Hand-over note after the visit to the tool-hire chain

They hire out workshop tools to schools, sign makers and small shops, and want 1,000 units a year of a desktop CNC router and engraver. It comes with a 5 W diode laser, a 500 W spindle to fit instead, and a powered rotary chuck for laser work on round pieces. Units go out dusty, get leaned on, and come back for a quick check at the counter.

What they need:
- Either tool reaches a field of 380 x 350 mm. The laser focuses on flat work up to 70 mm high.
- Round work 5 to 30 mm across and 180 mm long, held at both ends and turned at up to 60 rpm.
- 5,000 mm/min level and 1,000 mm/min up and down, with 1.5 kg of tool.
- A light cut of 50 N in any direction, anywhere in the field. It must survive a 100 N knock on the laser and a 200 N hand leaning on the moving structure.
- The tool must not sink when the power goes off.
- Laser to spindle in ten minutes, with hex keys at most.
- Bench space 800 x 700 mm, moving parts included. Everything but the controller under 18 kg, so one person can carry it.
- Twenty hours a week in MDF and acrylic dust.

What it must fit:
- Their controller: five stepper outputs (24 V, 2 A each), 12 V 2 A for the laser, 48 V for the spindle. Its cables end in a 16-way, a 14-way and, for the rotary, a 4-way Micro-Fit 3.0 plug, and a round SP13 two-way plug.
- Their spindle, 52 mm across the body.
- Their work clamps, which use M6 screws.

Works cost: 500 euro with laser, spindle and rotary, without the controller.

We are a small machine builder. Tooling money is 5,000 euro for the whole product, and one fitter builds each unit with hand tools.

The designer's answer:

**What moves, on a 700 mm bench**

The field decides the layout. A moving bed with 350 mm of travel under a 350 mm field sweeps 700 mm before I add clamps or a motor. That is one whole side of the bench space and nearly all of the other. So the bed stays still and a gantry runs over it. I give it 430 x 390 x 90 mm of travel.

The base is 530 x 520 mm of 20-series aluminium extrusion. Each side has a 20 x 20 member low down and a 20 x 40 rail above it, with a 20 mm gap between for the wheels that run under the rail. Bent steel corner plates, 2.66 mm thick, join the two. Both hands come from one blank.

The 500 euro settles the guides. Ball rails would be bought and lined up on top of the same structure. V-slot extrusion already has 90 degree running edges, so 15.2 mm acetal V wheels run straight on the structure. Each side has three above and three below, 35 mm apart. The lower axles sit in eccentrics with 0.6 mm throw, so the fitter takes out play with a spanner and no shims.

The crossbeam is 40 x 40 and 544 mm long. Its depth gives two wheel tracks 20 mm apart, top and bottom, so eight wheels resist the tipping of a tool that hangs about 100 mm in front. For 200 N in mid-span I count only the outer lips of the section. The beam then sees 200 x 544 / 4 / 38 / 44 = 16 N/mm², and a side rail under the same hand about 31 N/mm². The wheels are the weaker link. The beam stands 36 mm behind the middle wheel, so a hand at one end puts about 170 N on one rear wheel.

**Belts, and what they cost in cutting force**

At 5,000 mm/min a 4 mm lead screw would turn at 1,250 rpm, too fast for a stepper to keep much torque, and a long screw would lie in the dust. A GT2 belt on a 20-tooth pulley moves 40 mm a turn, so the motor runs at 125 rpm. The belt lies in the rail's own top slot, under the wheels.

One belt under the middle of the bed would leave a 50 N cut at the end of the beam, 50 x 215 mm = 10.8 N m, to wheels only 70 mm apart. The controller has five outputs, so each side gets its own motor. A 0.55 N m motor holds 0.55 / 0.0064 = 86 N. Moving about 6.5 kg at 1 m/s² takes 6.5 N. The limit is the 6 mm belt, which I rate at 26 N in steady work. X has one belt. Y has two, but with the carriage at one end the near belt takes over 90% of the force.

**Up and down**

The slide and a 1.5 kg tool weigh about 20 N, and a cut that pulls down adds 50 N. A Tr8 x 4 screw with a 0.42 N m motor gives 0.42 x 2π / 0.004 = 660 N, or about 350 N after friction. I allow 180 N at the peak and 90 N in steady work. A 1:1 belt lets the motor hang behind the screw, and a knob on top moves the slide by hand.

The slide runs on two 10 mm rods with 55 mm ball bushes. A 100 N knock at the foot of the laser's shield, with the slide down, bends each rod to about 31 N/mm². The two end plates, the back plate and the slide are milled 6061, because they hold the bores that must line up. Dowels place the end plates, so the fitter has nothing to align there.

**Two tools on one seat**

The slide's front is nearly half of a 52 mm clamp. A cap with four M4 screws closes it round the spindle. The laser hangs on a plate that uses two of the same threads with thumb screws, and its lead has an in-line plug above the slide.

The diode takes 4.5 V x 3 A = 13.5 W and gives 5 W of light, so 8.5 W goes into a finned sink with a 40 mm fan. With about 3.4 W lost in its driver and 1.5 W in the fan, it stays inside the controller's 24 W. The sink's extrusion die is the one special die I want to buy.

**Round work does not fit under the head**

Only 84 mm is free between bed and head. With 30 mm work the jaws reach 41 mm from the axis, so jaws and a 6 mm base need 88 mm, even with no motor below. So the frame goes up on four 60 mm risers. The bed comes off and lies on the bench to stop the beam, and the rotary stands on it, held square by two brackets to the middle cross member. The open jaws then pass 26 mm under the head.

A 3:1 belt gives 600 full steps a turn, or 0.16 mm on 30 mm work, close to the 0.2 mm of X and Y. Holding torque is 3 x 0.42 = 1.26 N m. A 1 kg piece 5 mm off centre needs 0.05 N m.

**Making, wiring, building**

At 1,000 a year with 5,000 euro for tooling, moulds and casting dies are out. Extrusions are sawn, flat plates and brackets are laser-cut, some then bent, and plates with bearing seats are milled. Spacers are turned. The bed is 12 mm MDF with 38 M6 inserts pressed in from below; it is a wear part on 18 screws. Motors, wheels, bearings, belts, rods, chuck and cable chains are bought.

Thirteen cables run through the left chain, and seven go on through the one behind the beam. Three controller sockets sit on a panel at the left rear; the rotary's own lead ends in a fourth.

The fitter builds the base, rolls on the Y carriages, closes the frame, threads the Y belts and fits the bed. The beam follows with its carriage and Z unit, then the X belt, laser, switches and cables. The rotary is built apart.

**Check against the note**

The model still has the GT2 belts on 20-tooth pulleys, with their clamps and corner-plate windows, and has no enclosure or door switch.

- Field: met, 430 x 390 mm. If the laser goes more than 2.5 mm below its focus on the bare bed, its shield can touch the front corner plates in the last 3 mm of X.
- Flat work 70 mm high: met, focus up to 82 mm.
- Round work: met, 2 to 35 mm across and 218 mm from jaws to point. The shield keeps the spot about 20 mm from the jaws, at any of these diameters.
- Speeds: met by calculation, with motors at 125, 250 and 180 rpm.
- 1.5 kg tool: met, 20 N against 90 N.
- 50 N cut: missed in X and Y, where a belt's steady limit is 26 N; even with the carriage in the middle, each Y belt takes (50 + 6.5) / 2 = 28 N. The 6.2 mm slot takes no wider belt, so before release X and Y must get a 6 mm GT3 belt of 3 mm pitch on 16-tooth pulleys, where a motor holds 0.55 / 0.0076 = 72 N, with clamps and corner-plate windows to suit. Belt and motors must be shown to carry 50 + 6.5 = 56.5 N plus wheel drag in steady work. In Z the drive carries 70 N of its 90 N; the wheels are to be tested.
- 100 N knock: rods and laser plate hold. Beside its arch the plate sees 100 x 126.5 / (24 x 4.76² / 6) = 140 N/mm², against about 240 for 6061-T6. To be tested: the lower X wheels see about 79 N each, and the laser's two thumb screws up to about 530 N each, which may be more than fingers tighten them to; if so, M4 x 12 cap screws must replace them. A sideways knock, or a forward one near an end of X, can also push a motor past its 86 N, or 72 N with the new pulleys, and the machine loses its place. The hire chain must be asked whether homing it afterwards will do.
- 200 N hand: beam and rails hold, at 31 N/mm² or less against about 170 for 6063-T6. The wheels are to be tested, with the hand on the tool head too.
- Power off: to be tested. There is no brake, only screw friction and the motor's detent.
- Ten-minute change: to be tested. Hex keys at most: met if the cutter is already in the spindle, whose ER11 chuck takes spanners; the cap takes a 3 mm key and the rest is done by hand.
- Bench space: met without the enclosure, about 700 x 600 mm with everything at its ends.
- Mass: estimated at 14 kg without the enclosure, plus 1.5 kg for the spindle and loose parts; to be weighed.
- Dust: to be tested. Bearings have shields and bushes have wipers, but belts and screw are open.
- Controller plugs, spindle and M6 clamps: met, with 16-, 14- and 4-way Micro-Fit sockets, an SP13, a 52 mm seat and M6 inserts. No motor takes over 2 A.
- 500 euro: not costed. Wheels on the structural extrusion, shared blanks and bought drives serve it, but quotes and a timed build must settle it before release.
- Tooling and hand tools: not shown. The sink's die has to be quoted against the 5,000 euro, and the first build must prove that a hand press manages the bearings, bed inserts and chuck flange.

Two more weak spots. All axes run open loop, so a stalled motor loses its place until it is homed; the rotary has no switch and is set again by hand. The laser's shield ends 9 mm above the focus, so hirers still need goggles or an enclosure. Before release, every unit must get a folding enclosure of flame-retardant cloth that stops the laser's light, as only 18 - 15.5 = 2.5 kg is left and a 700 x 600 x 400 mm box of 3 mm acrylic weighs about 5 kg; a door switch must cut laser and spindle and halt the axes. Its fit on the bench and over the raised frame, its smoke outlet, cost and weight, and how their controller takes the switch, have to be worked out.

design.py (build123d, millimetres) builds the pieces and their assembly, and ends with product, the parts list, where each made piece names the folder of its shop programs. Its other words: bodies: what moves as one, the first standing still; joins: how the copies of a body hold; joints: a tree, each at 0 in the pose drawn; stops: copies that meet at the end of a range; loops: pins that close a linkage; couples: gears, screws, belts and cables; followers: pushed along until they touch; cables: drawn only; order: each copy with the way it comes from, and how far; show: about six seconds of the product at work; beside: lies by the product; bends: pressed aside as the other moves; yearly: how many are made in a year; spec: the ratings, loads, sizes and flows of such a product; drives: what moves each axis; tools: tool points with their payload. Part 1 of 4:

FILE: design.py
"""Desktop gantry router"4540" with its diode laser fitted, and the chuck rotary that goes with it."""

import contextlib
import functools
import math

from build123d import *


# Threads, ISO metric coarse
PITCH = {2.5: 0.45, 3: 0.5, 4: 0.7, 5: 0.8, 6: 1.0}
TAP_DRILL = {2.5: 2.05, 3: 2.5, 4: 3.3, 5: 4.2, 6: 5.0}
CLEAR = {2.5: 2.7, 3: 3.4, 4: 4.5, 5: 5.5}
TAP_RUNOUT = 2  # pitches of drilled hole under a blind thread
DRILL_POINT = 140
LEAD_IN = 0.4

# Stock sheet and plate
SHEET, SHEET_R = 1.9, 1  # trays and brackets, with their inner bend radius
THIN_PLATE, MIDDLE_PLATE, PLATE = 3.04, 4.76, 6.35

# V-slot extrusion, 20 series
MODULE = 20
SLOT_MOUTH, SLOT_W, SLOT_LIP = 9.1, 6.2, 1.8
SLOT_INSIDE, SLOT_KNEE, SLOT_FLOOR, SLOT_DEPTH = 11, 3.5, 6, 6
PROFILE_R = 1.5
END_THREAD = 16  # depth of M5 in the cores

# Base
FOOT_D, FOOT_TIP, FOOT_H, FOOT_SEAT = 25, 21, 12, 3
FRAME_W, FRAME_L = 530, 520
RAIL_X = (FRAME_W - MODULE) / 2
BASE_Z = FOOT_H + MODULE / 2
BASE_TOP = FOOT_H + MODULE
CROSS_L = FRAME_W - 2 * MODULE
CROSS_Y = (FRAME_L - MODULE) / 2
RAIL_Z = 72
RAIL_TOP = RAIL_Z + MODULE
GUSSET_LEG, GUSSET_W, GUSSET_T, GUSSET_HOLE = 28, 20, 3, 18  # cast brackets of the middle member

# Corner plates
CORNER_T, CORNER_R = 2.66, 1.5
CORNER_TOP_W, CORNER_FOOT_W = 20, 40
CORNER_NECK_Z, CORNER_KNEE_Z = 68, 33
CORNER_FLANGE, CORNER_FLANGE_HOLE = 13, 9
CORNER_ROUND, CORNER_BLEND = 2, 6
CORNER_X = FRAME_W / 2 + CORNER_R + CORNER_T
WINDOW_W, WINDOW_H, WINDOW_Z = 8, 3, (88.2, 70.5)  # the belt's tail goes out and in again
OVERRUN = 1  # from a limit switch's trip to the hard stop
STOP_Y, STOP_X, STOP_LEG = 242, 289, 16  # both side plates meet their stops at once
STOP_Z, STOP_ROUND = (13, 77), 12
RIGHT_STOP_X = 276
REAR_STOP_Y, REAR_STOP_X, REAR_STOP_Z = FRAME_L / 2 + CORNER_T, 248, (15, 68)  # flat plates under the rear corner screws
STOP_SCREW_Z = (BASE_Z, RAIL_Z)

# Bed
BED_W, BED_L, BED_T = 460, FRAME_L - 2, 12  # it has room to swell between the corner plates
BED_TOP = BASE_TOP + BED_T
BED_COLUMNS = (-220, -150, -50, 50, 150, 220)
BED_SCREWS = [(x, y) for y in (-CROSS_Y, 0, CROSS_Y) for x in BED_COLUMNS]
BED_CLAMPS = [(x, y) for y in (-230, -150, -50, 50, 150, 230) for x in BED_COLUMNS] + [(0, -100), (0, 100)]
BED_SINK_D, BED_SINK, INSERT_D = 10, 5, 8
GRID, GRID_X, GRID_Y = 10, 220, 250
GRID_DEPTH = (0.5, 0.4)  # V grooves of 90 degrees, lengthwise and crosswise

# Mini V wheels and their axles
WHEEL_D, WHEEL_W, WHEEL_CROWN, WHEEL_HUB = 15.2, 8.8, 5.9, 9
WHEEL_PRELOAD = 0.05  # set with the eccentrics
WHEEL_RISE = 6 - WHEEL_PRELOAD  # of the axle over the rail's face
SPACER_D, SPACER_BORE, SPACER_NOSE, SPACER_NOSE_L = 10, 5.2, 7, 0.5
SHORT_SPACER, LONG_SPACER = 7, 12.5
MIDDLE_SPACER = MODULE - WHEEL_HUB
ECCENTRIC_AF, ECCENTRIC_SEAT, ECCENTRIC_SPIGOT, ECCENTRIC_THROW = 9.525, 7.1, 6, 0.6
ECCENTRIC_PLAY, ECCENTRIC_BORE = 0.05, 5.1
AXLE_ROOM = 6.5  # in the inner plate, for the eccentric's throw

# NEMA 17 steppers
MOTOR_S, MOTOR_P, MOTOR_PILOT, MOTOR_SHAFT, MOTOR_SHAFT_L = 42.3, 31, 22, 5, 24
MOTOR_LONG, MOTOR_SHORT, SHAFT_FLAT = 48, 40, 0.5
MOTOR_FRONT, MOTOR_REAR, MOTOR_THREAD = 8, 9, 4.5
MOTOR_SEAT = MOTOR_PILOT + 0.5
MOTOR_PLUG, MOTOR_PLUG_W = 8, 13.8  # how far socket and plug stand out, and the plug's width
MOTOR_HOLES = [(a * MOTOR_P / 2, b * MOTOR_P / 2) for a in (-1, 1) for b in (-1, 1)]

# Toothed belts: pitch, width, back outside and land inside the pitch line, half a tooth
GT2 = dict(pitch=2, width=6, back=0.376, land=0.254, tooth=((0.3, 0.72), (0.6, 0)), groove=(1.3, 0.75), face=7, flange=1)
HTD3 = dict(pitch=3, width=9, back=0.799, land=0.381, tooth=((0.45, 1.15), (0.95, 0)), groove=(2, 1.28), face=10.3, flange=1.2)
PULLEY_TEETH, PULLEY_HUB_L = 20, 7
PULLEY_MIDDLE = PULLEY_HUB_L + GT2["flange"] + GT2["face"] / 2
BELT_LEVEL = SLOT_DEPTH - GT2["land"] - GT2["tooth"][0][1]  # of the pitch line under the rail's face
BELT_CLAMP, BELT_PINCH = 8, 0.2  # clamp screw from the rail's end, and its bite
TAIL_RISE, TUCK_R = 18, 9.5

# Gantry; the plates' u runs back from the motors' axis
GANTRY_Y = -46
Y_RANGE = (-139, 251)  # the laser's beam stays on the bed
Y_WHEELS = (-35, 0, 35)
Y_AXLE_Z = (RAIL_TOP + WHEEL_RISE, RAIL_Z - MODULE - WHEEL_RISE)
Y_MOTOR_Z = 124
SIDE_X = RAIL_X + WHEEL_HUB / 2 + LONG_SPACER
SIDE_OUT = SIDE_X + PLATE
INNER_X = RAIL_X - WHEEL_HUB / 2 - SHORT_SPACER
BEAM_Y, BEAM_Z = -10, 182
BEAM_TOP, BEAM_BACK = BEAM_Z + MODULE, BEAM_Y + MODULE
BEAM_SCREWS = [(-MODULE / 2, MODULE / 2), (-MODULE / 2, -MODULE / 2), (MODULE / 2, -MODULE / 2)]
X_BELT_Y = BEAM_Y + MODULE / 2
SIDE_FRONT, SIDE_REAR, SIDE_BOTTOM, SIDE_TOP_FRONT, SIDE_ROUND = -42, 50, 37, -12, 3
SIDE_NOSE, SIDE_HEEL = -STOP_Y - Y_RANGE[0] + OVERRUN - GANTRY_Y, REAR_STOP_Y - Y_RANGE[1] - OVERRUN - GANTRY_Y  # lugs that meet the stops
SIDE_LUG_Z = 68
EAR_END, EAR_Z = 100, (148, 165)  # carries the X chain's tray
INNER_HALF, INNER_WAIST, INNER_Z, INNER_WAIST_Z = 42, 37, (39, 105), (58, 86)

# X carriage and Z body; x counts from the head's middle
HEAD_X = 6
X_RANGE = (-215 - HEAD_X, 215 - HEAD_X)
X_WHEEL = 30
X_AXLE_Z = (BEAM_TOP + WHEEL_RISE, BEAM_Z - MODULE - WHEEL_RISE)
X_MOTOR_Z = 230
CARRIAGE_GAP = WHEEL_HUB / 2 + SHORT_SPACER - MODULE / 2
REAR_Y = BEAM_BACK + CARRIAGE_GAP
REAR_Z, REAR_ROUND = (147, 252), 4
X_BUFFER, X_BUFFER_Z = SIDE_X - X_RANGE[1] - HEAD_X - OVERRUN, (156, 164)  # lugs that meet the side plates' ears
BODY_W, BACK_T, BODY_Z = 78, 7.94, (143, 293)
BACK_Y = BEAM_Y - MODULE - CARRIAGE_GAP
BACK_MID = BACK_Y - BACK_T / 2
BODY_FRONT, TOP_REAR, BODY_ROUND = -72, 24, 2
TOP_SCREW_X, BOTTOM_SCREW_X, BACK_THREAD = 29, 12, 8
DOWEL_D, DOWEL_L, DOWEL_IN, DOWEL_X = 3, 8, 5, 22  # two in each end of the back plate locate the end plates
DOWEL_FIT, DOWEL_SLOT, DOWEL_DRILL = 0.02, 1, 2.8  # tight in the back plate and free in an end plate, where one hole is a slot
SCREW_Y, ROD_X, ROD_D, ROD_SINK = -60, 22, 10, 3.5
ROD_L = BODY_Z[1] - BODY_Z[0] + 2 * ROD_SINK
Z_BELT_TEETH = 79
Z_MOTOR_Y = SCREW_Y + (Z_BELT_TEETH - PULLEY_TEETH) * GT2["pitch"] / 2
TENSION, A_SLOT = 1.5, 10  # the Z motor slides this far each way; the A motor's slots
SCREW_D, SCREW_ROOT, SCREW_LEAD, SCREW_Z = 8, 5.8, 4, (128, 328)  # Tr8 x 4 (P2); with the power off, the motor's detent holds it
NUT_FLANGE, NUT_FLANGE_T, NUT_D, NUT_L, NUT_PCD = 22, 3.5, 10.2, 15, 16
Z_BEARING = dict(bore=8, outside=16, width=5, flange=18, flange_t=1.1)  # F688ZZ
SHIM, Z_SHIM, A_SHIM = 0.5, (14, 8.05), (18, 12.05)  # DIN 988
COLLAR_D, COLLAR_L = 16, 8  # DIN 705 A 8
KNOB_D, KNOB_H, KNOB_Z, KNOB_GROOVES, KNOB_PITCH, KNOB_GROOVE = 25, 15, 317, 8, 1.6, 0.6
KNOB_BORE_L, KNOB_SCREW_Z = 12, 5.9

# Z slide
Z_RANGE = (-68, 22)
SLIDE_W, SLIDE_H, SLIDE_Z = 73, 58, 241
SLIDE_Y, SLIDE_ROUND = (-94, -47.5), 2
SEAT_D, SEAT_Y = 52, -99  # takes the 52 mm spindle
BUSH_D, BUSH_L, BUSH_FIT = 19, 55, 0.01  # LM10LUU in an H7 bore
BUSH_SINK, BUSH_LIP = 2, 15.5  # each bush stands on a lip, under a screw's flange that is sunk so far
KEEPER_D, KEEPER_T, KEEPER_L, KEEPER_Y, KEEPER_THREAD = 9.4, 0.8, 8, -73, 9.5  # ISO 7380-2 M4
NUT_POCKET, NUT_SINK, NUT_BORE = 22.5, 7, 10.5
CLAMP_X, CLAMP_Z, CLAMP_THREAD = 32, 14, 10
CAP_T, CAP_NOTCH, CAP_NOTCH_DEPTH = 30, 8, 18  # the clamp's other half; it stays clear of the slide, so that its screws squeeze the spindle
CAM_T, CAM_FRONT, CAM_LAND, CAM_RAMP, CAM_DROP = 11, -84, 17.5, 6, 3
CAM_SCREW_Y, CAM_SCREW_Z, CAM_SINK = -77, 22, 4.5

# Laser and its plate
ADAPTER_Z, ADAPTER_ROUND = (223, 288.5), 5
ADAPTER_HOLE_Z = (SLIDE_Z + CLAMP_Z - 15.5, SLIDE_Z + CLAMP_Z, SLIDE_Z + CLAMP_Z + 15.5)
ARCH_R, ARCH_Z, ARCH_SILL, TONGUE_Z, TONGUE_BLEND = 20, 247, 236, 160, 7
LASER_S, LASER_HOLES = 40, 32
LASER_Y = SLIDE_Y[0] - MIDDLE_PLATE - LASER_S / 2
SINK_Z, SINK_SPIGOT = (127, 202), 4
FINS, FIN_PITCH, FIN_GAP, FIN_DEPTH = 7, 3.8, 1.8, 5.5
SINK_BORE, BARREL_D, BARREL_L, BARREL_SINK = 13, 16, 30, 35
SINK_SCREWS = [(x, z) for x in (-10, 10) for z in (168, 192)]
BARREL_SCREW_Z, LEAD_GROOVE, SINK_THREAD = 147, 7, 8
PLENUM_D, PLENUM = 36, 4  # under the fan; it feeds the fins and the air ways
AIR_R, AIR_SPOKE = (10, 13.3), 6  # four air ways round the core blow the smoke off the lens
LENS_RING, FOCUS = 8, 20
FOCUS_Z = SINK_Z[0] + BARREL_SINK - BARREL_L - LENS_RING - FOCUS
SHIELD_Z, SHIELD_WALL, SHIELD_PLAY = 113, 2, 0.2
FAN_T, FAN_FLANGE, FAN_DUCT, FAN_HUB, FAN_BLADES = 20, 3.5, 37.4, 22, 7
POST_D, POST_L, BOARD_T, COVER_T, COVER_ROUND = 6, 10, 1.6, 2, 3
DRIVER_Z = SINK_Z[1] + FAN_T + POST_L
COVER_Z = DRIVER_Z + BOARD_T + POST_L

# Limit switch boards; y counts from the line of their screws toward the lever
SWITCH_BOARD_L, SWITCH_BOARD_Y, SWITCH_HOLE = 21, (-4.5, 14), 8
SWITCH_L, SWITCH_H, SWITCH_W, SWITCH_Y, SWITCH_PIN_Y = 12.8, 6.5, 5.8, 8.5, 6.5
SWITCH_TRIP, SWITCH_TRAVEL = 17.6, 0.6  # the lever trips at the end of the range, pressed in so far
SWITCH_STANDOFF, STANDOFF_D, SWITCH_THREAD = 3, 4.5, 6.1  # the socket's pins stand 1.8 out of the board
SWITCH_SET = 1.8  # the board slides so far each way on its screws, to set where the switch trips
Z_SWITCH_Z = (154, 282)
X_SWITCH_Z = BEAM_Z
X_STRIKER = SIDE_X + PLATE / 2 - SWITCH_TRIP - X_RANGE[1] - HEAD_X
Y_SWITCH_Z = 63
Y_SWITCH_U = (-STOP_Y - Y_RANGE[0] - GANTRY_Y + SWITCH_TRIP, REAR_STOP_Y - Y_RANGE[1] - GANTRY_Y - SWITCH_TRIP)

# Drag chains, 15 x 15 inside
LINK_P, LINK_H, LINK_W, LINK_ROOM, LINK_PIN = 27.5, 20, 23, 15, 5
LINK_BEND, LINK_BACK_BEND = 60, 6
END_L, END_HOLE, END_HOLE_Y, END_SEAT = 30, 21.5, 3.8, 10.5
CHAIN_OFFSET = 24  # of the chain's middle from the plate that carries it
BRACKET_W, BRACKET_LEG, BRACKET_HOLES = 22, 26, (9, 21)
BRACKET_SHELF = CHAIN_OFFSET + LINK_W / 2
Y_CHAIN_X, X_CHAIN_Y = -SIDE_OUT - CHAIN_OFFSET, REAR_Y + PLATE + CHAIN_OFFSET
Y_BRACKET_U, X_BRACKET_X = -2, 33
Y_CHAIN_Z, X_CHAIN_Z = FOOT_H + END_SEAT, 176  # of the lower runs
Y_CHAIN_SLOPES = (0, 0, 0, 0, 0, 28, 78, 133, 168, 176, 180, 180)  # of the links, from the fixed end
X_CHAIN_SLOPES = (0, 0, 0, 0, 11, 45, 97, 154, 176, 180, 184, 185, 185)

# Chain trays
Y_TRAY_X, Y_TRAY_Y, Y_TRAY_WALL = (-316, -275), (-246, 225), 19
Y_TRAY_LIP, Y_TRAY_SCREWS = (-247, 215), (-200, 0, 200)  # reaches under the side member
Y_TRAY_HOLES = [(-309, -231), (-294, -231)]  # two spare screws for a chain's end
Y_WALL_END = 160
PANEL_X, PANEL_H, PANEL_RELIEF = (-361, -291), 42, 6  # carries the harness sockets outboard of the rear stop
SOCKET_X, SOCKET_Z, SOCKET_WAYS = -313, (21, 44), (16, 14)  # neither takes the other's plug, and a thumb reaches each latch
SOCKET_PITCH, SOCKET_H, SOCKET_EAR, SOCKET_KEY = 3, 7.1, (3.35, 4.1), (2, 1.6)  # the cut-out of Micro-Fit 3.0 series 43020
SOCKET_W = [SOCKET_PITCH * ways / 2 + 1.2 for ways in SOCKET_WAYS]
ROUND_AT, ROUND_D, ROUND_FLAT = (-346, 30), 13, 11.8  # the cut-out of an SP13 socket, for the spindle
COAT_PLAY = 0.2  # for the powder in a cut-out
X_TRAY_Y, X_TRAY_WALL, X_TRAY_TAB = (22, 56), 13, 17
X_TRAY_SCREWS, X_TRAY_SCREW_Z = (30, 45), 155

# Cable ties, and the width and height inside each loop
TIE_W, TIE_T, TIE_HEAD, TIE_SLOT, TIE_HOLE = 2.5, 1, (4.5, 3.5), (2, 4), 4
TRUNK_TIE, TRAY_TIE, CHAIN_TIE, EDGE_TIE = (15.2, 15), (6.2, 5.7), (LINK_W, LINK_H), (6.6, 8)
Y_TRUNK_TIES, X_TRUNK_TIES, X_TRAY_TIES = (40, 150), (-180, 20), (-150, -20, 110, 240)
Y_TIE_X = Y_CHAIN_X + 1  # keeps the slots out of the wall's bend
Y_CHAIN_TIE, X_CHAIN_TIE = 27.25, 7.25  # from the pin of the moving end
EDGE_TIE_X, BACK_TIE_Z, TOP_TIE_Y = 34, 174.5, -10

# Rotary; x runs from the head end of its base. For work the frame stands on four risers, and the bed comes off and lies on the bench
# between them, where it stops the beam. The rotary stands on it in the front bay, and two brackets hold it square to the middle
# cross member. The whole head then passes 26 over the open jaws, and the laser focuses on work up to 136 across.
ROTARY_AT, ROTARY_TURN = (-135, -527), 30
ROTARY_L, ROTARY_W, ROTARY_BASE_T = 380, 104, PLATE
UPRIGHT_T, UPRIGHT_TOP, UPRIGHT_ROUND = 12.7, 132, 32
AXIS_Z = 105
HEAD_SCREWS, HEAD_THREAD = (-43, -28, 28, 43), 11
A_TEETH, A_BELT_TEETH, A_MOTOR_SEAT = (18, 54), 82, 23
A_MOTOR_SINK, A_POCKET_W, A_POCKET_R = 8, MOTOR_S + 1, 6.5  # the motor is let into the plate, so that its shaft runs through the belt
A_PULLEY_SCREWS = [(13 * math.cos(a), 13 * math.sin(a)) for a in map(math.radians, (-40, 40))]
A_BEARING = dict(bore=12, outside=21, width=5, flange=23, flange_t=1.1)  # F6801ZZ
GUIDE_D, GUIDE_Y, GUIDE_L = 8, 30, 372
SUPPORT_X, SUPPORT_T, SUPPORT_W, SUPPORT_H, SUPPORT_RISE, SUPPORT_HOLES, SUPPORT_FOOT = 365, 14, 42, 32.8, 20, 32, 6  # SK8
GUIDE_Z = ROTARY_BASE_T + SUPPORT_RISE
TAIL_X, TAIL_BOTTOM = 200, 8.5
TAIL_BUSH_D, TAIL_BUSH_L, TAIL_BUSH_OUT = 15, 45, 12  # LM8LUU
BOND = 0.04  # play for retaining compound; a press fit would take up a ball bush's own clearance
LOCK_X, LOCK_CHEEK, LOCK_SLOT = TAIL_BUSH_L - TAIL_BUSH_OUT, 2.5, COLLAR_L + 0.1  # both bushes stop on the lock block
LOCK_MIDDLE, LOCK_END = LOCK_X + LOCK_CHEEK + LOCK_SLOT / 2, LOCK_X + 2 * LOCK_CHEEK + LOCK_SLOT
LOCK_STEM, LOCK_WING, LOCK_FORK, LOCK_BLEND = 12, 25, 39, 5.5
LOCK_Z, LOCK_ROOM, LOCK_BORE, LOCK_SCREW_Y, LOCK_THREAD = (-10, 12), COLLAR_D / 2 + 0.5, 9, 7, 8
POINT_D, POINT_COLLAR, POINT_ANGLE, POINT_TIP, POINT_SHOULDER = 18, 2, 60, 0.8, 14
POINT_BEARING = dict(bore=10, outside=26, width=8)  # 6000
POINT_RELIEF = 21
A_PULLEY_X = -A_BEARING["flange_t"] - SHIM
A_BELT_X = A_PULLEY_X - PULLEY_HUB_L - HTD3["flange"] - HTD3["face"] / 2
SPINDLE_X = (A_PULLEY_X - PULLEY_HUB_L - HTD3["flange"] - HTD3["face"], UPRIGHT_T + A_BEARING["flange_t"])
PULLEY_SEAT = A_BEARING["bore"] - 0.02  # the pulley and both bearings slide over it
A_SPACER = dict(length=UPRIGHT_T + 2 * (A_BEARING["flange_t"] - A_BEARING["width"]), d=20.5, bore=12.1, nose=14.5)  # between the inner rings
SPINDLE_COLLAR_D, SPINDLE_COLLAR, SPINDLE_FLAT, SPINDLE_FLAT_L = 14.5, 3, 0.5, 6
SHAFT_FIT, SEAT_FIT, PRESS = 0.01, 0.015, 0.035  # interference of a bearing on its shaft (m5) and in its seat (N7), and of a press fit
RELIEF_W, RELIEF_DEPTH = 1.1, 0.25  # for the grinding wheel at a shoulder
FLANGE_X, FLANGE_T, FLANGE_HUB = 22, 6, 26
CHUCK_X = FLANGE_X + FLANGE_T
CHUCK_D, CHUCK_L, CHUCK_BORE = 63, 36, 14
REGISTER_D, REGISTER_L, CHUCK_PCD = 48, 2, 55
JAW_W, JAW_L, JAW_OPEN, JAW_STEP, JAW_RANGE = 9, 26, 8.5, 4, (-7.5, 9)
SCROLL_PITCH, SCROLL_R, SCROLL_Z, SCROLL_RIB = 3, (11, 23.8), 23, (1.2, 2.5)
BEVEL_M, BEVEL_TEETH, BEVEL_FACE, PINION_Z, PINION_D = 1.2, (9, 36), 6, 12, 14

# What raises the frame and holds the rotary to it
LIFT, LIFT_D, CUP_D, CUP = 60, 31, 23, 5  # a foot stands in the cup of each riser
INSERT_L, INSERT_FLANGE, INSERT_FLANGE_T, INSERT_BARBS = 8, 15, 1, (2, 4, 6)  # the bed lies on these flanges
STAY_X, STAY_Y, STAY_TAP_Y, STAY_W, STAY_TIP = BED_COLUMNS[-2], 46, 44, 20, 8  # the brackets take two of the bed's slot nuts
STAY_TAPS = [(ROTARY_L / 2 + 5 + side * STAY_X, STAY_TAP_Y) for side in (-1, 1)]
STAY_DROP = BASE_TOP + LIFT - (INSERT_FLANGE_T + BED_T + ROTARY_BASE_T)

LOW = (Align.CENTER, Align.CENTER, Align.MIN)
HIGH = (Align.CENTER, Align.CENTER, Align.MAX)
XP, XN, YP, YN, ZP, ZN = (1, 0, 0), (-1, 0, 0), (0, 1, 0), (0, -1, 0), (0, 0, 1), (0, 0, -1)


def sin(degrees):
    return math.sin(math.radians(degrees))


def cos(degrees):
    return math.cos(math.radians(degrees))


def at(origin, z=ZP, x=None):
    """The place at origin whose z, and x if it matters, point as given."""
    return Location(Plane(origin, x_dir=x or (YP if z[0] else XP), z_dir=z))


def pitch_radius(belt, teeth):
    return teeth * belt["pitch"] / (2 * math.pi)


def centre_distance(belt, teeth, belt_teeth):
    """Of two pulleys in an endless belt."""
    small, large = (pitch_radius(belt, n) for n in teeth)
    distance = belt_teeth * belt["pitch"] / 4
    for _ in range(30):
        lean = math.asin((large - small) / distance)
        distance = (belt_teeth * belt["pitch"] - large * (math.pi + 2 * lean) - small * (math.pi - 2 * lean)) / (2 * math.cos(lean))
    return distance


def chain_pins(slopes, level):
    """The pins of a chain from its fixed end: (along toward the bend, height), with the moving end at 0 along."""
    pins = [(0, level)]
    for slope in slopes:
        pins.append((pins[-1][0] + LINK_P * cos(slope), pins[-1][1] + LINK_P * sin(slope)))
    return [(along - pins[-1][0], height) for along, height in pins]


A_MOTOR_Z = AXIS_Z - centre_distance(HTD3, A_TEETH, A_BELT_TEETH)
Y_PINS, X_PINS = chain_pins(Y_CHAIN_SLOPES, Y_CHAIN_Z), chain_pins(X_CHAIN_SLOPES, X_CHAIN_Z)
Y_UPPER, X_UPPER = Y_PINS[-1][1], X_PINS[-1][1]
Y_SHELF_Z, X_SHELF_Z = Y_UPPER - END_SEAT, X_UPPER - END_SEAT
Y_CHAIN_END, X_CHAIN_END = GANTRY_Y + Y_BRACKET_U - END_HOLE, HEAD_X + X_BRACKET_X + END_HOLE
Y_ANCHOR, X_ANCHOR = Y_CHAIN_END - Y_PINS[0][0] + END_HOLE, X_CHAIN_END + X_PINS[0][0] - END_HOLE
X_TRAY_Z = X_CHAIN_Z - END_SEAT
Y_BRACKET_Z = [Y_SHELF_Z - SHEET - hole for hole in BRACKET_HOLES]
X_BRACKET_Z = [X_SHELF_Z + hole for hole in BRACKET_HOLES]


# ---- Features that many pieces share

def hole(d, depth):
    """A flat-bottomed hole down from each current place."""
    Cylinder(d / 2, depth, align=HIGH, mode=Mode.SUBTRACT)


def drill_depth(size, depth):
    return depth + TAP_RUNOUT * PITCH[size]


def point_length(d):
    return d / 2 / math.tan(math.radians(DRILL_POINT / 2))


def drilled(d, depth):
    """A blind hole with the drill's point, down from each current place."""
    hole(d, depth)
    with Locations((0, 0, -depth)):
        Cone(0, d / 2, point_length(d), align=HIGH, mode=Mode.SUBTRACT)


def tapped(size, depth):
    """A blind tapped hole down from each current place."""
    hole(size, depth)
    drilled(TAP_DRILL[size], drill_depth(size, depth))


def countersunk(size, depth):
    """A hole for an ISO 10642 screw, down from each current place."""
    hole(CLEAR[size], depth)
    Cone(0, 1.12 * size, 1.12 * size, align=HIGH, mode=Mode.SUBTRACT)


def seat(d, depth):
    """A bore with a lead-in, down from each current place."""
    hole(d, depth)
    Cone(d / 2, d / 2 + LEAD_IN, LEAD_IN, align=HIGH, mode=Mode.SUBTRACT)


def outline(corners):
    """A face through corners (x, y) or (x, y, radius), which run anticlockwise."""
    with BuildSketch(mode=Mode.PRIVATE) as sketch:
        Polygon(*[corner[:2] for corner in corners], align=None)
        for x, y, *radius in corners:
            if radius:
                fillet(sketch.vertices().sort_by_distance((x, y, 0))[0], radius[0])
    return sketch.sketch


def turned(section):
    """The solid of a half section (radius, z) about z."""
    with BuildPart(mode=Mode.PRIVATE) as part:
        with BuildSketch(Plane.XZ):
            Polygon(*section, align=None)
        revolve(axis=Axis.Z)
    return part.part


def bend(t, r, start, way, up, width):
    """A quarter bend of sheet. It starts at the middle of an edge of the inner face, runs on along way and turns toward up."""
    with BuildPart(mode=Mode.PRIVATE) as part:
        with BuildSketch(Plane(Vector(start) + Vector(up) * r, x_dir=way, z_dir=Vector(way).cross(Vector(up)))):
            Circle(r + t)
            Circle(r, mode=Mode.SUBTRACT)
            Rectangle(r + t, r + t, align=(Align.MIN, Align.MAX), mode=Mode.INTERSECT)
        extrude(amount=width / 2, both=True)
    return part.part


def ring(outside, bore, length):
    with BuildPart() as part:
        Cylinder(outside / 2, length, align=LOW)
        Cylinder(bore / 2, length, align=LOW, mode=Mode.SUBTRACT)
    return part.part


# ---- Extrusions, along z about their middle

def quarter_turns(points, turns):
    for _ in range(turns):
        points = [(-y, x, *rest) for x, y, *rest in points]
    return points


def profile_section(across, high):
    """The outline and the voids of a V-slot profile of across x high modules."""
    half = [(SLOT_MOUTH / 2, 0), (SLOT_W / 2, (SLOT_MOUTH - SLOT_W) / 2), (SLOT_W / 2, SLOT_LIP), (SLOT_INSIDE / 2, SLOT_LIP), (SLOT_INSIDE / 2, SLOT_KNEE), (SLOT_FLOOR / 2, SLOT_DEPTH)]
    slot = half + [(-x, depth) for x, depth in half[::-1]]
    corners = []
    for turns, (slots, thick) in enumerate([(across, high), (high, across)] * 2):
        top = thick * MODULE / 2
        side = [(slots * MODULE / 2, top, PROFILE_R)] + [(((slots - 1) / 2 - k) * MODULE + x, top - depth) for k in range(slots) for x, depth in slot]
        corners += quarter_turns(side, turns)
    core, rib = MODULE / 2 - SLOT_DEPTH, SLOT_FLOOR / 2
    wall, neck = across * MODULE / 2 - SLOT_LIP, across * MODULE / 2 - core
    arm = [(neck - rib, -SLOT_DEPTH), (neck, -rib), (wall, -rib), (wall, rib), (neck, rib), (neck - rib, SLOT_DEPTH)]
    if across == 2:
        voids = [[p for turns in range(4) for p in quarter_turns([(SLOT_DEPTH + 1, -SLOT_DEPTH), *arm, (SLOT_DEPTH + 1, SLOT_DEPTH)], turns)]]
    else:
        voids = [arm + quarter_turns(arm, 2)] if high == 2 else []
    return corners, voids


def profile_cores(across, high):
    return [((i - (across - 1) / 2) * MODULE, (k - (high - 1) / 2) * MODULE) for i in range(across) for k in range(high)]


def profile(across, high, length, tapped_cores=()):
    corners, voids = profile_section(across, high)
    with BuildPart() as bar:
        with BuildSketch():
            add(outline(corners))
            for void in voids:
                Polygon(*void, align=None, mode=Mode.SUBTRACT)
            with Locations(*profile_cores(across, high)):
                Circle(TAP_DRILL[5] / 2, mode=Mode.SUBTRACT)
        extrude(amount=length / 2, both=True)
        for x, y in tapped_cores:
            with Locations(at((x, y, length / 2)), at((x, y, -length / 2), ZN)):
                hole(5, END_THREAD)
    return bar.part


def make_y_rail():
    return profile(1, 2, FRAME_L, profile_cores(1, 2))


def make_side_member():
    return profile(1, 1, FRAME_L, profile_cores(1, 1))


def make_cross_member():
    return profile(1, 1, CROSS_L)


def make_x_beam():
    return profile(2, 2, 2 * SIDE_X, BEAM_SCREWS)


# ---- Base

def corner_face(edge):
    """The corner plate's face, x from the frame's side and y from the floor; it ends at x = edge."""
    with BuildSketch(mode=Mode.PRIVATE) as face:
        tip = [CORNER_ROUND] * bool(edge)
        add(outline([(-CORNER_FOOT_W, FOOT_H, CORNER_ROUND), (edge, FOOT_H, *tip), (edge, RAIL_TOP, *tip), (-CORNER_TOP_W, RAIL_TOP, CORNER_ROUND),
                     (-CORNER_TOP_W, CORNER_NECK_Z, CORNER_BLEND), (-CORNER_FOOT_W, CORNER_KNEE_Z, CORNER_BLEND)]))
        with Locations(*CORNER_HOLES):
            Circle(CLEAR[5] / 2, mode=Mode.SUBTRACT)
        with Locations(*[(-MODULE / 2, z) for z in WINDOW_Z]):
            RectangleRounded(WINDOW_W, WINDOW_H, 0.5, mode=Mode.SUBTRACT)
    return face.sketch


CORNER_HOLES = [(-MODULE / 2, RAIL_Z + MODULE / 2), (-MODULE / 2, RAIL_Z - MODULE / 2), (-MODULE / 2, BASE_Z), (-1.5 * MODULE, BASE_Z)]


def make_right_corner_plate():
    """Its inner face lies on y = 0; the flange turns back round the frame's side."""
    height, middle = RAIL_TOP - FOOT_H, (RAIL_TOP + FOOT_H) / 2
    with BuildPart() as plate:
        extrude(Plane.XZ * corner_face(0), amount=CORNER_T)
        add(bend(CORNER_T, CORNER_R, (0, 0, middle), XP, YP, height))
        flange = outline([(CORNER_R, FOOT_H), (CORNER_FLANGE, FOOT_H, CORNER_ROUND), (CORNER_FLANGE, RAIL_TOP, CORNER_ROUND), (CORNER_R, RAIL_TOP)])
        extrude(Plane.YZ.offset(CORNER_R) * flange, amount=CORNER_T)
        with Locations(*[at((CORNER_R + CORNER_T, CORNER_FLANGE_HOLE, z), XP) for z in STOP_SCREW_Z]):
            hole(3, CORNER_T)
    return plate.part


def make_left_corner_plate():
    with BuildPart() as plate:
        add(mirror(make_right_corner_plate(), Plane.YZ, mode=Mode.PRIVATE))
    return plate.part


STOP_HOLE = FRAME_L / 2 - CORNER_FLANGE_HOLE - STOP_Y
STOP_WINGS = {-1: (STOP_X - CORNER_X, STOP_ROUND), 1: (RIGHT_STOP_X - CORNER_X, CORNER_ROUND)}  # reach and upper corner, left and right


def front_stop(reach, corner):
    """The side plate meets its face on y = 0; its leg lies on x = 0, on the corner plate's flange."""
    low, high = STOP_Z
    knee = SHEET + SHEET_R
    with BuildPart(mode=Mode.PRIVATE) as stop:
        wing = outline([(-reach, low, CORNER_ROUND), (-knee, low), (-knee, high), (-reach, high, corner)])
        extrude(Plane.XZ * wing, amount=SHEET)
        add(bend(SHEET, SHEET_R, (-knee, -SHEET, (low + high) / 2), XP, YN, high - low))
        leg = outline([(-STOP_LEG, low, CORNER_ROUND), (-knee, low), (-knee, high), (-STOP_LEG, high, CORNER_ROUND)])
        extrude(Plane.YZ * leg, amount=-SHEET)
        with Locations(*[at((0, -STOP_HOLE, z), XP) for z in STOP_SCREW_Z]):
            hole(CLEAR[3], SHEET)
    return stop.part


def make_front_stop():
    """The left one; it also trips the limit switch."""
    with BuildPart() as stop:
        add(front_stop(*STOP_WINGS[-1]))
    return stop.part


def make_right_front_stop():
    with BuildPart() as stop:
        add(mirror(front_stop(*STOP_WINGS[1]), Plane.YZ, mode=Mode.PRIVATE))
    return stop.part


def rear_stop_blank():
    low, high = REAR_STOP_Z
    with BuildSketch(mode=Mode.PRIVATE) as blank:
        with Locations(((REAR_STOP_X + STOP_X) / 2, (low + high) / 2)):
            RectangleRounded(STOP_X - REAR_STOP_X, high - low, CORNER_ROUND)
        with Locations(*[(FRAME_W / 2 + x, z) for x, z in CORNER_HOLES[1:3]]):
            Circle(CLEAR[5] / 2, mode=Mode.SUBTRACT)
    return blank.sketch


def make_rear_stop():
    """It is turned over for the other side."""
    with BuildPart() as stop:
        extrude(rear_stop_blank(), amount=CORNER_T)
    return stop.part


def make_bed():
    """Its top lies on z = 0. The engraved grid is the scale by which work is placed."""
    with BuildPart() as bed:
        Box(BED_W, BED_L, BED_T, align=HIGH)
        with Locations(*BED_CLAMPS):
            hole(INSERT_D, BED_T)
        with Locations(*BED_SCREWS):
            hole(CLEAR[5], BED_T)
            hole(BED_SINK_D, BED_SINK)
        for plane, across, run, depth in ((Plane.XZ, GRID_X, GRID_Y, GRID_DEPTH[0]), (Plane.YZ, GRID_Y, GRID_X, GRID_DEPTH[1])):
            with BuildSketch(plane.offset(-run)):
                with GridLocations(GRID, 0, 2 * across // GRID + 1, 1):
                    Polygon((0, -depth), (depth, 0), (-depth, 0), align=None)
            extrude(amount=2 * run, mode=Mode.SUBTRACT)
    return bed.part


def panel_openings():
    """The harness sockets' cut-outs; y counts from the tray's floor."""
    with BuildSketch(mode=Mode.PRIVATE) as openings:
        with Locations((ROUND_AT[0], ROUND_AT[1] - FOOT_H)):
            Circle((ROUND_D + COAT_PLAY) / 2)
            with Locations((ROUND_D / 2 - ROUND_FLAT - COAT_PLAY / 2, 0)):
                Rectangle(ROUND_D, ROUND_D, align=(Align.MAX, Align.CENTER), mode=Mode.SUBTRACT)
        for width, z in zip(SOCKET_W, SOCKET_Z):
            with Locations((SOCKET_X, z - FOOT_H)):
                Rectangle(width + COAT_PLAY, SOCKET_H + COAT_PLAY)
                Rectangle(width + 2 * SOCKET_EAR[0] + COAT_PLAY, SOCKET_EAR[1] + COAT_PLAY)
                Rectangle(SOCKET_KEY[0] + COAT_PLAY, (SOCKET_H + COAT_PLAY) / 2 + SOCKET_KEY[1], align=(Align.CENTER, Align.MIN))
    return openings.sketch


def y_tray_floor(wall=0, panel=0):
    """The Y tray's floor with its holes; wall and panel add their unfolded lengths."""
    (outer, inner), (front, rear), (lip, lip_end) = Y_TRAY_X, Y_TRAY_Y, Y_TRAY_LIP
    edge, apron, (left, right) = outer + SHEET_R, Y_WALL_END + PANEL_RELIEF, PANEL_X
    wall_round, panel_round = [CORNER_BLEND] * bool(wall), [CORNER_ROUND] * bool(panel)
    with BuildSketch(mode=Mode.PRIVATE) as floor:
        add(outline([(edge - wall, front, *wall_round), (inner, front, CORNER_ROUND), (inner, -lip_end, CORNER_ROUND), (lip, -lip_end, CORNER_ROUND), (lip, lip_end, CORNER_ROUND),
                     (right, lip_end, CORNER_ROUND), (right, rear - SHEET_R + panel, *panel_round), (left, rear - SHEET_R + panel, *panel_round), (left, apron, CORNER_BLEND),
                     (edge + SHEET, apron), (edge + SHEET, Y_WALL_END), (edge - wall, Y_WALL_END, *wall_round)]))
        for d, places in ((5, [(-RAIL_X, y) for y in Y_TRAY_SCREWS]), (3, Y_TRAY_HOLES + [(Y_CHAIN_X + side * END_HOLE_Y, Y_ANCHOR) for side in (-1, 1)])):
            with Locations(*places):
                Circle(CLEAR[d] / 2, mode=Mode.SUBTRACT)
        with Locations(*[(Y_TIE_X + side * (TRUNK_TIE[0] + TIE_SLOT[0]) / 2, y) for y in Y_TRUNK_TIES for side in (-1, 1)]):
            Rectangle(*TIE_SLOT, mode=Mode.SUBTRACT)
    return floor.sketch


def make_y_chain_tray():
    """The floor's top lies on z = 0."""
    outer, (front, rear) = Y_TRAY_X[0], Y_TRAY_Y
    with BuildPart() as tray:
        extrude(y_tray_floor(), amount=-SHEET)
        add(bend(SHEET, SHEET_R, (outer + SHEET_R, (front + Y_WALL_END) / 2, 0), XN, ZP, Y_WALL_END - front))
        wall = outline([(front, SHEET_R), (Y_WALL_END, SHEET_R), (Y_WALL_END, Y_TRAY_WALL, CORNER_BLEND), (front, Y_TRAY_WALL, CORNER_BLEND)])
        extrude(Plane.YZ.offset(outer) * wall, amount=-SHEET)
        left, right = PANEL_X
        add(bend(SHEET, SHEET_R, ((left + right) / 2, rear - SHEET_R, 0), YP, ZP, right - left))
        with BuildSketch(Plane.XZ.offset(-rear)):
            add(outline([(left, SHEET_R), (right, SHEET_R), (right, PANEL_H, CORNER_ROUND), (left, PANEL_H, CORNER_ROUND)]))
            add(panel_openings(), mode=Mode.SUBTRACT)
        extrude(amount=-SHEET)
    return tray.part


# ---- Gantry

SIDE_EAR_TAPS = [(y - GANTRY_Y, X_TRAY_SCREW_Z) for y in X_TRAY_SCREWS]
SIDE_MOTOR_HOLES = [(u, Y_MOTOR_Z + z) for u, z in MOTOR_HOLES]
SIDE_BRACKET_TAPS = [(Y_BRACKET_U, z) for z in Y_BRACKET_Z]
SIDE_SWITCH_TAPS = [(u, Y_SWITCH_Z + side * SWITCH_HOLE) for u in Y_SWITCH_U for side in (-1, 1)]
SIDE_SEATS = [(u - ECCENTRIC_THROW, Y_AXLE_Z[1]) for u in Y_WHEELS]
SIDE_EDGE_TAPS = [X_SWITCH_Z + side * SWITCH_HOLE for side in (-1, 1)]


def side_plate_blank():
    back, belt = BEAM_BACK - GANTRY_Y, X_BELT_Y - GANTRY_Y
    notch = BEAM_TOP - SLOT_DEPTH - 0.5
    lugs = [(SIDE_FRONT, SIDE_LUG_Z + SIDE_FRONT - SIDE_NOSE), (SIDE_NOSE, SIDE_LUG_Z), (SIDE_NOSE, SIDE_BOTTOM),
            (SIDE_HEEL, SIDE_BOTTOM), (SIDE_HEEL, SIDE_LUG_Z), (SIDE_REAR, SIDE_LUG_Z + SIDE_HEEL - SIDE_REAR)]
    with BuildSketch(mode=Mode.PRIVATE) as blank:
        add(outline([*[(u, z, SIDE_ROUND) for u, z in lugs], (SIDE_REAR, Y_MOTOR_Z), (back, EAR_Z[0], SIDE_ROUND),
                     (EAR_END, EAR_Z[0], SIDE_ROUND), (EAR_END, EAR_Z[1], SIDE_ROUND), (back, EAR_Z[1], SIDE_ROUND), (back, BEAM_TOP, 1),
                     (belt + WINDOW_W / 2, BEAM_TOP, 1), (belt + WINDOW_W / 2, notch, 0.5), (belt - WINDOW_W / 2, notch, 0.5), (belt - WINDOW_W / 2, BEAM_TOP, 1),
                     (SIDE_TOP_FRONT, BEAM_TOP, SIDE_ROUND), (SIDE_FRONT, Y_MOTOR_Z, 10 * SIDE_ROUND)]))
        with Locations((0, Y_MOTOR_Z)):
            Circle(MOTOR_SEAT / 2, mode=Mode.SUBTRACT)
        with Locations(*[(u, Y_AXLE_Z[0]) for u in Y_WHEELS], *[(BEAM_Y - GANTRY_Y + u, BEAM_Z + z) for u, z in BEAM_SCREWS]):
            Circle(CLEAR[5] / 2, mode=Mode.SUBTRACT)
    return blank.sketch


def make_side_plate():
    with BuildPart() as plate:
        extrude(side_plate_blank(), amount=PLATE)
        with Locations((0, 0, PLATE)):
            for size, places in ((CLEAR[3], SIDE_MOTOR_HOLES), (ECCENTRIC_SEAT, SIDE_SEATS), (4, SIDE_EAR_TAPS), (3, SIDE_BRACKET_TAPS), (2.5, SIDE_SWITCH_TAPS)):
                with Locations(*places):
                    hole(size, PLATE)
        with Locations(*[at((BEAM_BACK - GANTRY_Y, z, PLATE / 2), XP) for z in SIDE_EDGE_TAPS]):
            tapped(2.5, SWITCH_THREAD)
    return plate.part


def inner_plate_blank():
    (low, high), (hip, shoulder) = INNER_Z, INNER_WAIST_Z
    step = INNER_HALF - INNER_WAIST
    side = [(INNER_HALF, low, 5), (INNER_HALF, hip - step, 4), (INNER_WAIST, hip, 4), (INNER_WAIST, shoulder, 4), (INNER_HALF, shoulder + step, 4), (INNER_HALF, high, 5)]
    with BuildSketch(mode=Mode.PRIVATE) as blank:
        add(outline(side + [(-u, z, r) for u, z, r in side[::-1]]))
        with Locations(*[(u, Y_AXLE_Z[0]) for u in Y_WHEELS]):
            Circle(CLEAR[5] / 2, mode=Mode.SUBTRACT)
        with Locations(*SIDE_SEATS):
            Circle(AXLE_ROOM / 2, mode=Mode.SUBTRACT)
    return blank.sketch


def make_inner_plate():
    with BuildPart() as plate:
        extrude(inner_plate_blank(), amount=THIN_PLATE)
    return plate.part


def spacer(length, noses, d=SPACER_D, bore=SPACER_BORE, nose=SPACER_NOSE):
    """A nose bears on a bearing's inner ring only."""
    r, bore, nose = d / 2, bore / 2, nose / 2
    foot = [(nose, 0), (nose, SPACER_NOSE_L), (r, SPACER_NOSE_L)] if noses == 2 else [(r, 0)]
    with BuildPart() as part:
        add(turned([(bore, 0), *foot, (r, length - SPACER_NOSE_L), (nose, length - SPACER_NOSE_L), (nose, length), (bore, length)]))
    return part.part


def make_short_spacer():
    return spacer(SHORT_SPACER, 1)


def make_middle_spacer():
    return spacer(MIDDLE_SPACER, 2)


def make_long_spacer():
    return spacer(LONG_SPACER, 1)


def eccentric(length):
    """Its spigot turns in the plate below z = 0, and moves the axle toward the rail."""
    with BuildPart() as part:
        with BuildSketch():
            RegularPolygon(ECCENTRIC_AF / 2, 6, major_radius=False)
        extrude(amount=length - SPACER_NOSE_L)
        Cylinder(SPACER_NOSE / 2, length, align=LOW)
        Cylinder((ECCENTRIC_SEAT - ECCENTRIC_PLAY) / 2, ECCENTRIC_SPIGOT, align=HIGH)
        with Locations((-ECCENTRIC_THROW, 0, length)):
            hole(ECCENTRIC_BORE, length + ECCENTRIC_SPIGOT)
    return part.part


def make_eccentric():
    """A lower X axle has one in each plate, and both are turned alike."""
    return eccentric(SHORT_SPACER)


def make_long_eccentric():
    """It carries a lower Y axle from the side plate; a spanner takes it from below, outboard of the rail."""
    return eccentric(LONG_SPACER)


X_TRAY_HALF = SIDE_X - SHEET - SHEET_R
X_TRAY_RELIEF = 4


def x_tray_floor(wall=0, tab=0):
    """The X tray's floor with its holes; wall and tab add their unfolded lengths."""
    front, rear = X_TRAY_Y
    wall_round, tab_round = [CORNER_ROUND] * bool(wall), [CORNER_ROUND] * bool(tab)
    side = [(X_TRAY_HALF + tab, front, *tab_round), (X_TRAY_HALF + tab, rear - X_TRAY_RELIEF, *tab_round),
            (X_TRAY_HALF - X_TRAY_RELIEF, rear - X_TRAY_RELIEF), (X_TRAY_HALF - X_TRAY_RELIEF, rear - SHEET_R + wall, *wall_round)]
    with BuildSketch(mode=Mode.PRIVATE) as floor:
        add(outline(side + [(-x, *rest) for x, *rest in side[::-1]]))
        with Locations(*[(X_ANCHOR, X_CHAIN_Y + way * END_HOLE_Y) for way in (-1, 1)]):
            Circle(CLEAR[3] / 2, mode=Mode.SUBTRACT)
        with Locations(*[(x, X_CHAIN_Y + way * (TRUNK_TIE[0] + TIE_SLOT[0]) / 2) for x in X_TRUNK_TIES for way in (-1, 1)], *[(x, front + TRAY_TIE[0] + TIE_SLOT[0] / 2) for x in X_TRAY_TIES]):
            Rectangle(*TIE_SLOT, rotation=90, mode=Mode.SUBTRACT)
    return floor.sketch


def make_x_chain_tray():
    """The floor's top lies on z = 0."""
    front, rear = X_TRAY_Y
    half, tab_end, knee = X_TRAY_HALF - X_TRAY_RELIEF, rear - X_TRAY_RELIEF, -SHEET - SHEET_R
    with BuildPart() as tray:
        extrude(x_tray_floor(), amount=-SHEET)
        add(bend(SHEET, SHEET_R, (0, rear - SHEET_R, 0), YP, ZP, 2 * half))
        wall = outline([(-half, SHEET_R), (half, SHEET_R), (half, X_TRAY_WALL, CORNER_ROUND), (-half, X_TRAY_WALL, CORNER_ROUND)])
        extrude(Plane.XZ.offset(-rear) * wall, amount=-SHEET)
        tab = outline([(front, -X_TRAY_TAB, CORNER_ROUND), (tab_end, -X_TRAY_TAB, CORNER_ROUND), (tab_end, knee), (front, knee)])
        for side in (-1, 1):
            add(bend(SHEET, SHEET_R, (side * X_TRAY_HALF, (front + tab_end) / 2, -SHEET), (side, 0, 0), ZN, tab_end - front))
            extrude(Plane.YZ.offset(side * SIDE_X) * tab, amount=-side * SHEET)
            with Locations(*[at((side * SIDE_X, y, X_TRAY_SCREW_Z - X_TRAY_Z), (side, 0, 0)) for y in X_TRAY_SCREWS]):
                hole(CLEAR[4], SHEET)
    return tray.part


SHELF_HOLES = [(CHAIN_OFFSET + side * END_HOLE_Y, 0) for side in (-1, 1)]
SHELF_SLOT = (CHAIN_OFFSET - (LINK_W + TIE_SLOT[0]) / 2, Y_CHAIN_TIE - END_HOLE)

def make_chain_bracket():
    """The leg stands on x = 0; the shelf's inner face lies on z = 0."""
    half, knee = BRACKET_W / 2, SHEET + SHEET_R
    with BuildPart() as bracket:
        extrude(outline([(knee, -half), (BRACKET_SHELF, -half, CORNER_ROUND), (BRACKET_SHELF, half, CORNER_ROUND), (knee, half)]), amount=-SHEET)
        add(bend(SHEET, SHEET_R, (knee, 0, 0), XN, ZP, BRACKET_W))
        extrude(Plane.YZ * outline([(-half, SHEET_R), (half, SHEET_R), (half, BRACKET_LEG, CORNER_ROUND), (-half, BRACKET_LEG, CORNER_ROUND)]), amount=SHEET)
        with Locations(*[at((SHEET, 0, z), XP) for z in BRACKET_HOLES]):
            hole(CLEAR[3], SHEET)
        with Locations(*SHELF_HOLES):
            hole(CLEAR[3], SHEET)
        with Locations(SHELF_SLOT):
            Box(*TIE_SLOT, SHEET, align=HIGH, mode=Mode.SUBTRACT)
    return bracket.part


# ---- X carriage and Z body

REAR_SEATS = [(side * X_WHEEL + ECCENTRIC_THROW, X_AXLE_Z[1]) for side in (-1, 1)]
REAR_MOTOR_HOLES = [(x, X_MOTOR_Z + z) for x, z in MOTOR_HOLES]
REAR_BRACKET_TAPS = [(X_BRACKET_X, z) for z in X_BRACKET_Z]


def rear_plate_blank():
    half, (low, high) = BODY_W / 2, REAR_Z
    buffer = [(half, X_BUFFER_Z[0], 2), (X_BUFFER, X_BUFFER_Z[0], 2), (X_BUFFER, X_BUFFER_Z[1], 2), (X_STRIKER, X_BUFFER_Z[1], 2)]
    side = [(half, low, REAR_ROUND), *buffer, (X_STRIKER, X_SWITCH_Z + SWITCH_HOLE, 2), (half, X_SWITCH_Z + SWITCH_L, 2), (half, high, REAR_ROUND)]
    with BuildSketch(mode=Mode.PRIVATE) as blank:
        add(outline(side + [(-x, z, r) for x, z, r in side[::-1]]))
        with Locations((0, X_MOTOR_Z)):
            Circle(MOTOR_SEAT / 2, mode=Mode.SUBTRACT)
        with Locations((-X_WHEEL, X_AXLE_Z[0]), (X_WHEEL, X_AXLE_Z[0])):
            Circle(CLEAR[5] / 2, mode=Mode.SUBTRACT)
    return blank.sketch


def make_rear_plate():
    with BuildPart() as plate:
        extrude(rear_plate_blank(), amount=PLATE)
        with Locations((0, 0, PLATE)):
            for size, places in ((CLEAR[3], REAR_MOTOR_HOLES), (ECCENTRIC_SEAT, REAR_SEATS), (3, REAR_BRACKET_TAPS)):
                with Locations(*places):
                    hole(size, PLATE)
    return plate.part


BACK_SWITCH_TAPS = [z + side * SWITCH_HOLE for z in Z_SWITCH_Z for side in (-1, 1)]


def make_z_back_plate():
    """It lies flat, with its front face on z = 0 and y counted from the floor."""
    low, high = BODY_Z
    with BuildPart() as plate:
        with BuildSketch():
            with Locations((0, (low + high) / 2)):
                Rectangle(BODY_W, high - low)
            with Locations((-X_WHEEL, X_AXLE_Z[0]), (X_WHEEL, X_AXLE_Z[0])):
                Circle(CLEAR[5] / 2, mode=Mode.SUBTRACT)
            with Locations(*REAR_MOTOR_HOLES):  # a key reaches the X motor's screws through these
                Circle(CLEAR[5] / 2, mode=Mode.SUBTRACT)
            with Locations((EDGE_TIE_X, BACK_TIE_Z)):
                Circle(TIE_HOLE / 2, mode=Mode.SUBTRACT)
            with Locations(*REAR_SEATS):
                Circle(ECCENTRIC_SEAT / 2, mode=Mode.SUBTRACT)
        extrude(amount=-BACK_T)
        for side in (-1, 1):
            with Locations(at((side * TOP_SCREW_X, high, -BACK_T / 2), YP), at((side * BOTTOM_SCREW_X, low, -BACK_T / 2), YN)):
                tapped(4, BACK_THREAD)
            with Locations(at((side * DOWEL_X, high, -BACK_T / 2), YP), at((side * DOWEL_X, low, -BACK_T / 2), YN)):
                drilled(DOWEL_D - DOWEL_FIT, DOWEL_IN + 1)
        with Locations(*[at((BODY_W / 2, z, -BACK_T / 2), XP) for z in BACK_SWITCH_TAPS]):
            tapped(2.5, SWITCH_THREAD)
    return plate.part


def end_plate_outline(rear):
    half = BODY_W / 2
    return outline([(-half, BODY_FRONT, BODY_ROUND), (half, BODY_FRONT, BODY_ROUND), (half, rear, BODY_ROUND), (-half, rear, BODY_ROUND)])


def end_plate(rear, screw_x):
    """A plate of the Z body, its outer face on z = 0: seats for the screw's bearing and, underneath, for the rods and the dowels."""
    with BuildPart(mode=Mode.PRIVATE) as plate:
        extrude(end_plate_outline(rear), amount=-PLATE)
        with Locations((0, SCREW_Y)):
            hole(Z_BEARING["outside"] - SEAT_FIT, PLATE)
            hole(FLANGE_RECESS, Z_BEARING["flange_t"])
            mouth = Z_BEARING["outside"] / 2 + Z_BEARING["flange_t"] + LEAD_IN
            Cone(0, mouth, mouth, align=HIGH, mode=Mode.SUBTRACT)
        for side in (-1, 1):
            with Locations((side * screw_x, BACK_MID), (side * ROD_X, SCREW_Y)):
                hole(CLEAR[4], PLATE)
            with Locations(at((side * ROD_X, SCREW_Y, -PLATE), ZN)):
                seat(ROD_SEAT, ROD_SINK)
        with Locations(at((-DOWEL_X, BACK_MID, -PLATE), ZN)):
            hole(DOWEL_SEAT, DOWEL_SINK)
            hole(DOWEL_DRILL, DOWEL_SINK + 1)
        with BuildSketch(Plane.XY.offset(-PLATE)):
            with Locations((DOWEL_X, BACK_MID)):
                SlotCenterToCenter(DOWEL_SLOT, DOWEL_SEAT)
        extrude(amount=DOWEL_SINK, mode=Mode.SUBTRACT)
    return plate.part


FLANGE_RECESS = Z_BEARING["flange"] + 0.5
ROD_SEAT = ROD_D + 0.03
DOWEL_SEAT, DOWEL_SINK = DOWEL_D + DOWEL_FIT, DOWEL_L - DOWEL_IN + 0.5
TOP_SLOTS = [(x, Z_MOTOR_Y + y) for x, y in MOTOR_HOLES]


def make_z_top_plate():
    with BuildPart() as plate:
        add(end_plate(TOP_REAR, TOP_SCREW_X))
        with BuildSketch():
            with Locations((0, Z_MOTOR_Y)):
                SlotCenterToCenter(2 * TENSION, MOTOR_SEAT, rotation=90)
            with Locations(*TOP_SLOTS):
                SlotCenterToCenter(2 * TENSION, CLEAR[3], rotation=90)
            with Locations((EDGE_TIE_X, TOP_TIE_Y)):
                Circle(TIE_HOLE / 2)
        extrude(amount=-PLATE, mode=Mode.SUBTRACT)
    return plate.part


def make_z_bottom_plate():
    with BuildPart() as plate:
        add(end_plate(BACK_Y, BOTTOM_SCREW_X))
    return plate.part


KNOB_GROOVE_Z = [(KNOB_H - (KNOB_GROOVES - 1) * KNOB_PITCH) / 2 + k * KNOB_PITCH for k in range(KNOB_GROOVES)]
KNOB_BORE = SCREW_D + 0.1


def make_knob():
    with BuildPart() as knob:
        Cylinder(KNOB_D / 2, KNOB_H, align=LOW)
        chamfer(knob.edges().filter_by(GeomType.CIRCLE), LEAD_IN)
        with Locations(*[(0, 0, z - KNOB_GROOVE / 2) for z in KNOB_GROOVE_Z]):
            add(ring(KNOB_D + 1, KNOB_D - 2 * KNOB_GROOVE, KNOB_GROOVE), mode=Mode.SUBTRACT)
        with Locations(at((0, 0, 0), ZN)):
            seat(KNOB_BORE, KNOB_BORE_L)
        with Locations(at((0, KNOB_D / 2, KNOB_SCREW_Z), YP)):
            hole(4, KNOB_D / 2)
    return knob.part


# ---- Z slide

NUT_SCREWS = [(NUT_PCD / 2 * cos(a), SCREW_Y + NUT_PCD / 2 * sin(a)) for a in (45, 135, 225, 315)]
CLAMP_TAPS = [(a * CLAMP_X, b * CLAMP_Z) for b in (1, -1) for a in (-1, 1)]
NUT_THREAD, CAM_THREAD = 6, 7
KEEPERS, KEEPER_POCKET = [(side * ROD_X, KEEPER_Y) for side in (-1, 1)], KEEPER_D + 1


def slide_outline():
    half, (front, rear) = SLIDE_W / 2, SLIDE_Y
    with BuildSketch(mode=Mode.PRIVATE) as plan:
        add(outline([(-half, front, 1), (half, front, 1), (half, rear, SLIDE_ROUND), (-half, rear, SLIDE_ROUND)]))
        with Locations((0, SEAT_Y)):
            Circle(SEAT_D / 2, mode=Mode.SUBTRACT)
    return plan.sketch


def make_z_slide():
    """About its middle height: half the spindle's clamp, with two long ball bushes and the nut."""
    top = SLIDE_H / 2
    with BuildPart() as slide:
        extrude(slide_outline(), amount=top, both=True)
        with Locations((-ROD_X, SCREW_Y, top), (ROD_X, SCREW_Y, top)):
            seat(BUSH_D + BUSH_FIT, BUSH_SINK + BUSH_L)
            hole(BUSH_LIP, SLIDE_H)
        with Locations(*[(x, y, top) for x, y in KEEPERS]):
            hole(KEEPER_POCKET, BUSH_SINK)
        with Locations(*[(x, y, top - BUSH_SINK) for x, y in KEEPERS]):
            tapped(4, KEEPER_THREAD)
        with Locations((0, SCREW_Y, top)):
            hole(NUT_POCKET, NUT_SINK)
            hole(NUT_BORE, SLIDE_H)
        with Locations(*[(x, y, top - NUT_SINK) for x, y in NUT_SCREWS]):
            tapped(3, NUT_THREAD)
        with Locations(*[at((x, SLIDE_Y[0], z), YN) for x, z in CLAMP_TAPS]):
            tapped(4, CLAMP_THREAD)
        with Locations(*[at((SLIDE_W / 2, CAM_SCREW_Y, side * CAM_SCREW_Z), XP) for side in (-1, 1)]):
            tapped(3, CAM_THREAD)
    return slide.part


def cap_outline():
    half = SLIDE_W / 2
    with BuildSketch(mode=Mode.PRIVATE) as plan:
        add(outline([(-half, -CAP_T, SLIDE_ROUND), (half, -CAP_T, SLIDE_ROUND), (half, 0, 1), (-half, 0, 1)]))
        Circle(SEAT_D / 2, mode=Mode.SUBTRACT)
    return plan.sketch


def make_clamp_cap():
    """About the spindle's axis and its own middle height; it takes the laser plate's place, and its screws' heads lie in notches."""
    with BuildPart() as cap:
        extrude(cap_outline(), amount=SLIDE_H / 2, both=True)
        with BuildSketch(Plane.XZ.offset(CAP_T)):
            with Locations(*[(x + math.copysign(CAP_NOTCH / 2, x), z) for x, z in CLAMP_TAPS]):
                SlotCenterToCenter(CAP_NOTCH, CAP_NOTCH)
        extrude(amount=-CAP_NOTCH_DEPTH, mode=Mode.SUBTRACT)
        with Locations(*[at((x, -CAP_T, z), YN) for x, z in CLAMP_TAPS]):
            hole(CLEAR[4], CAP_T)
    return cap.part
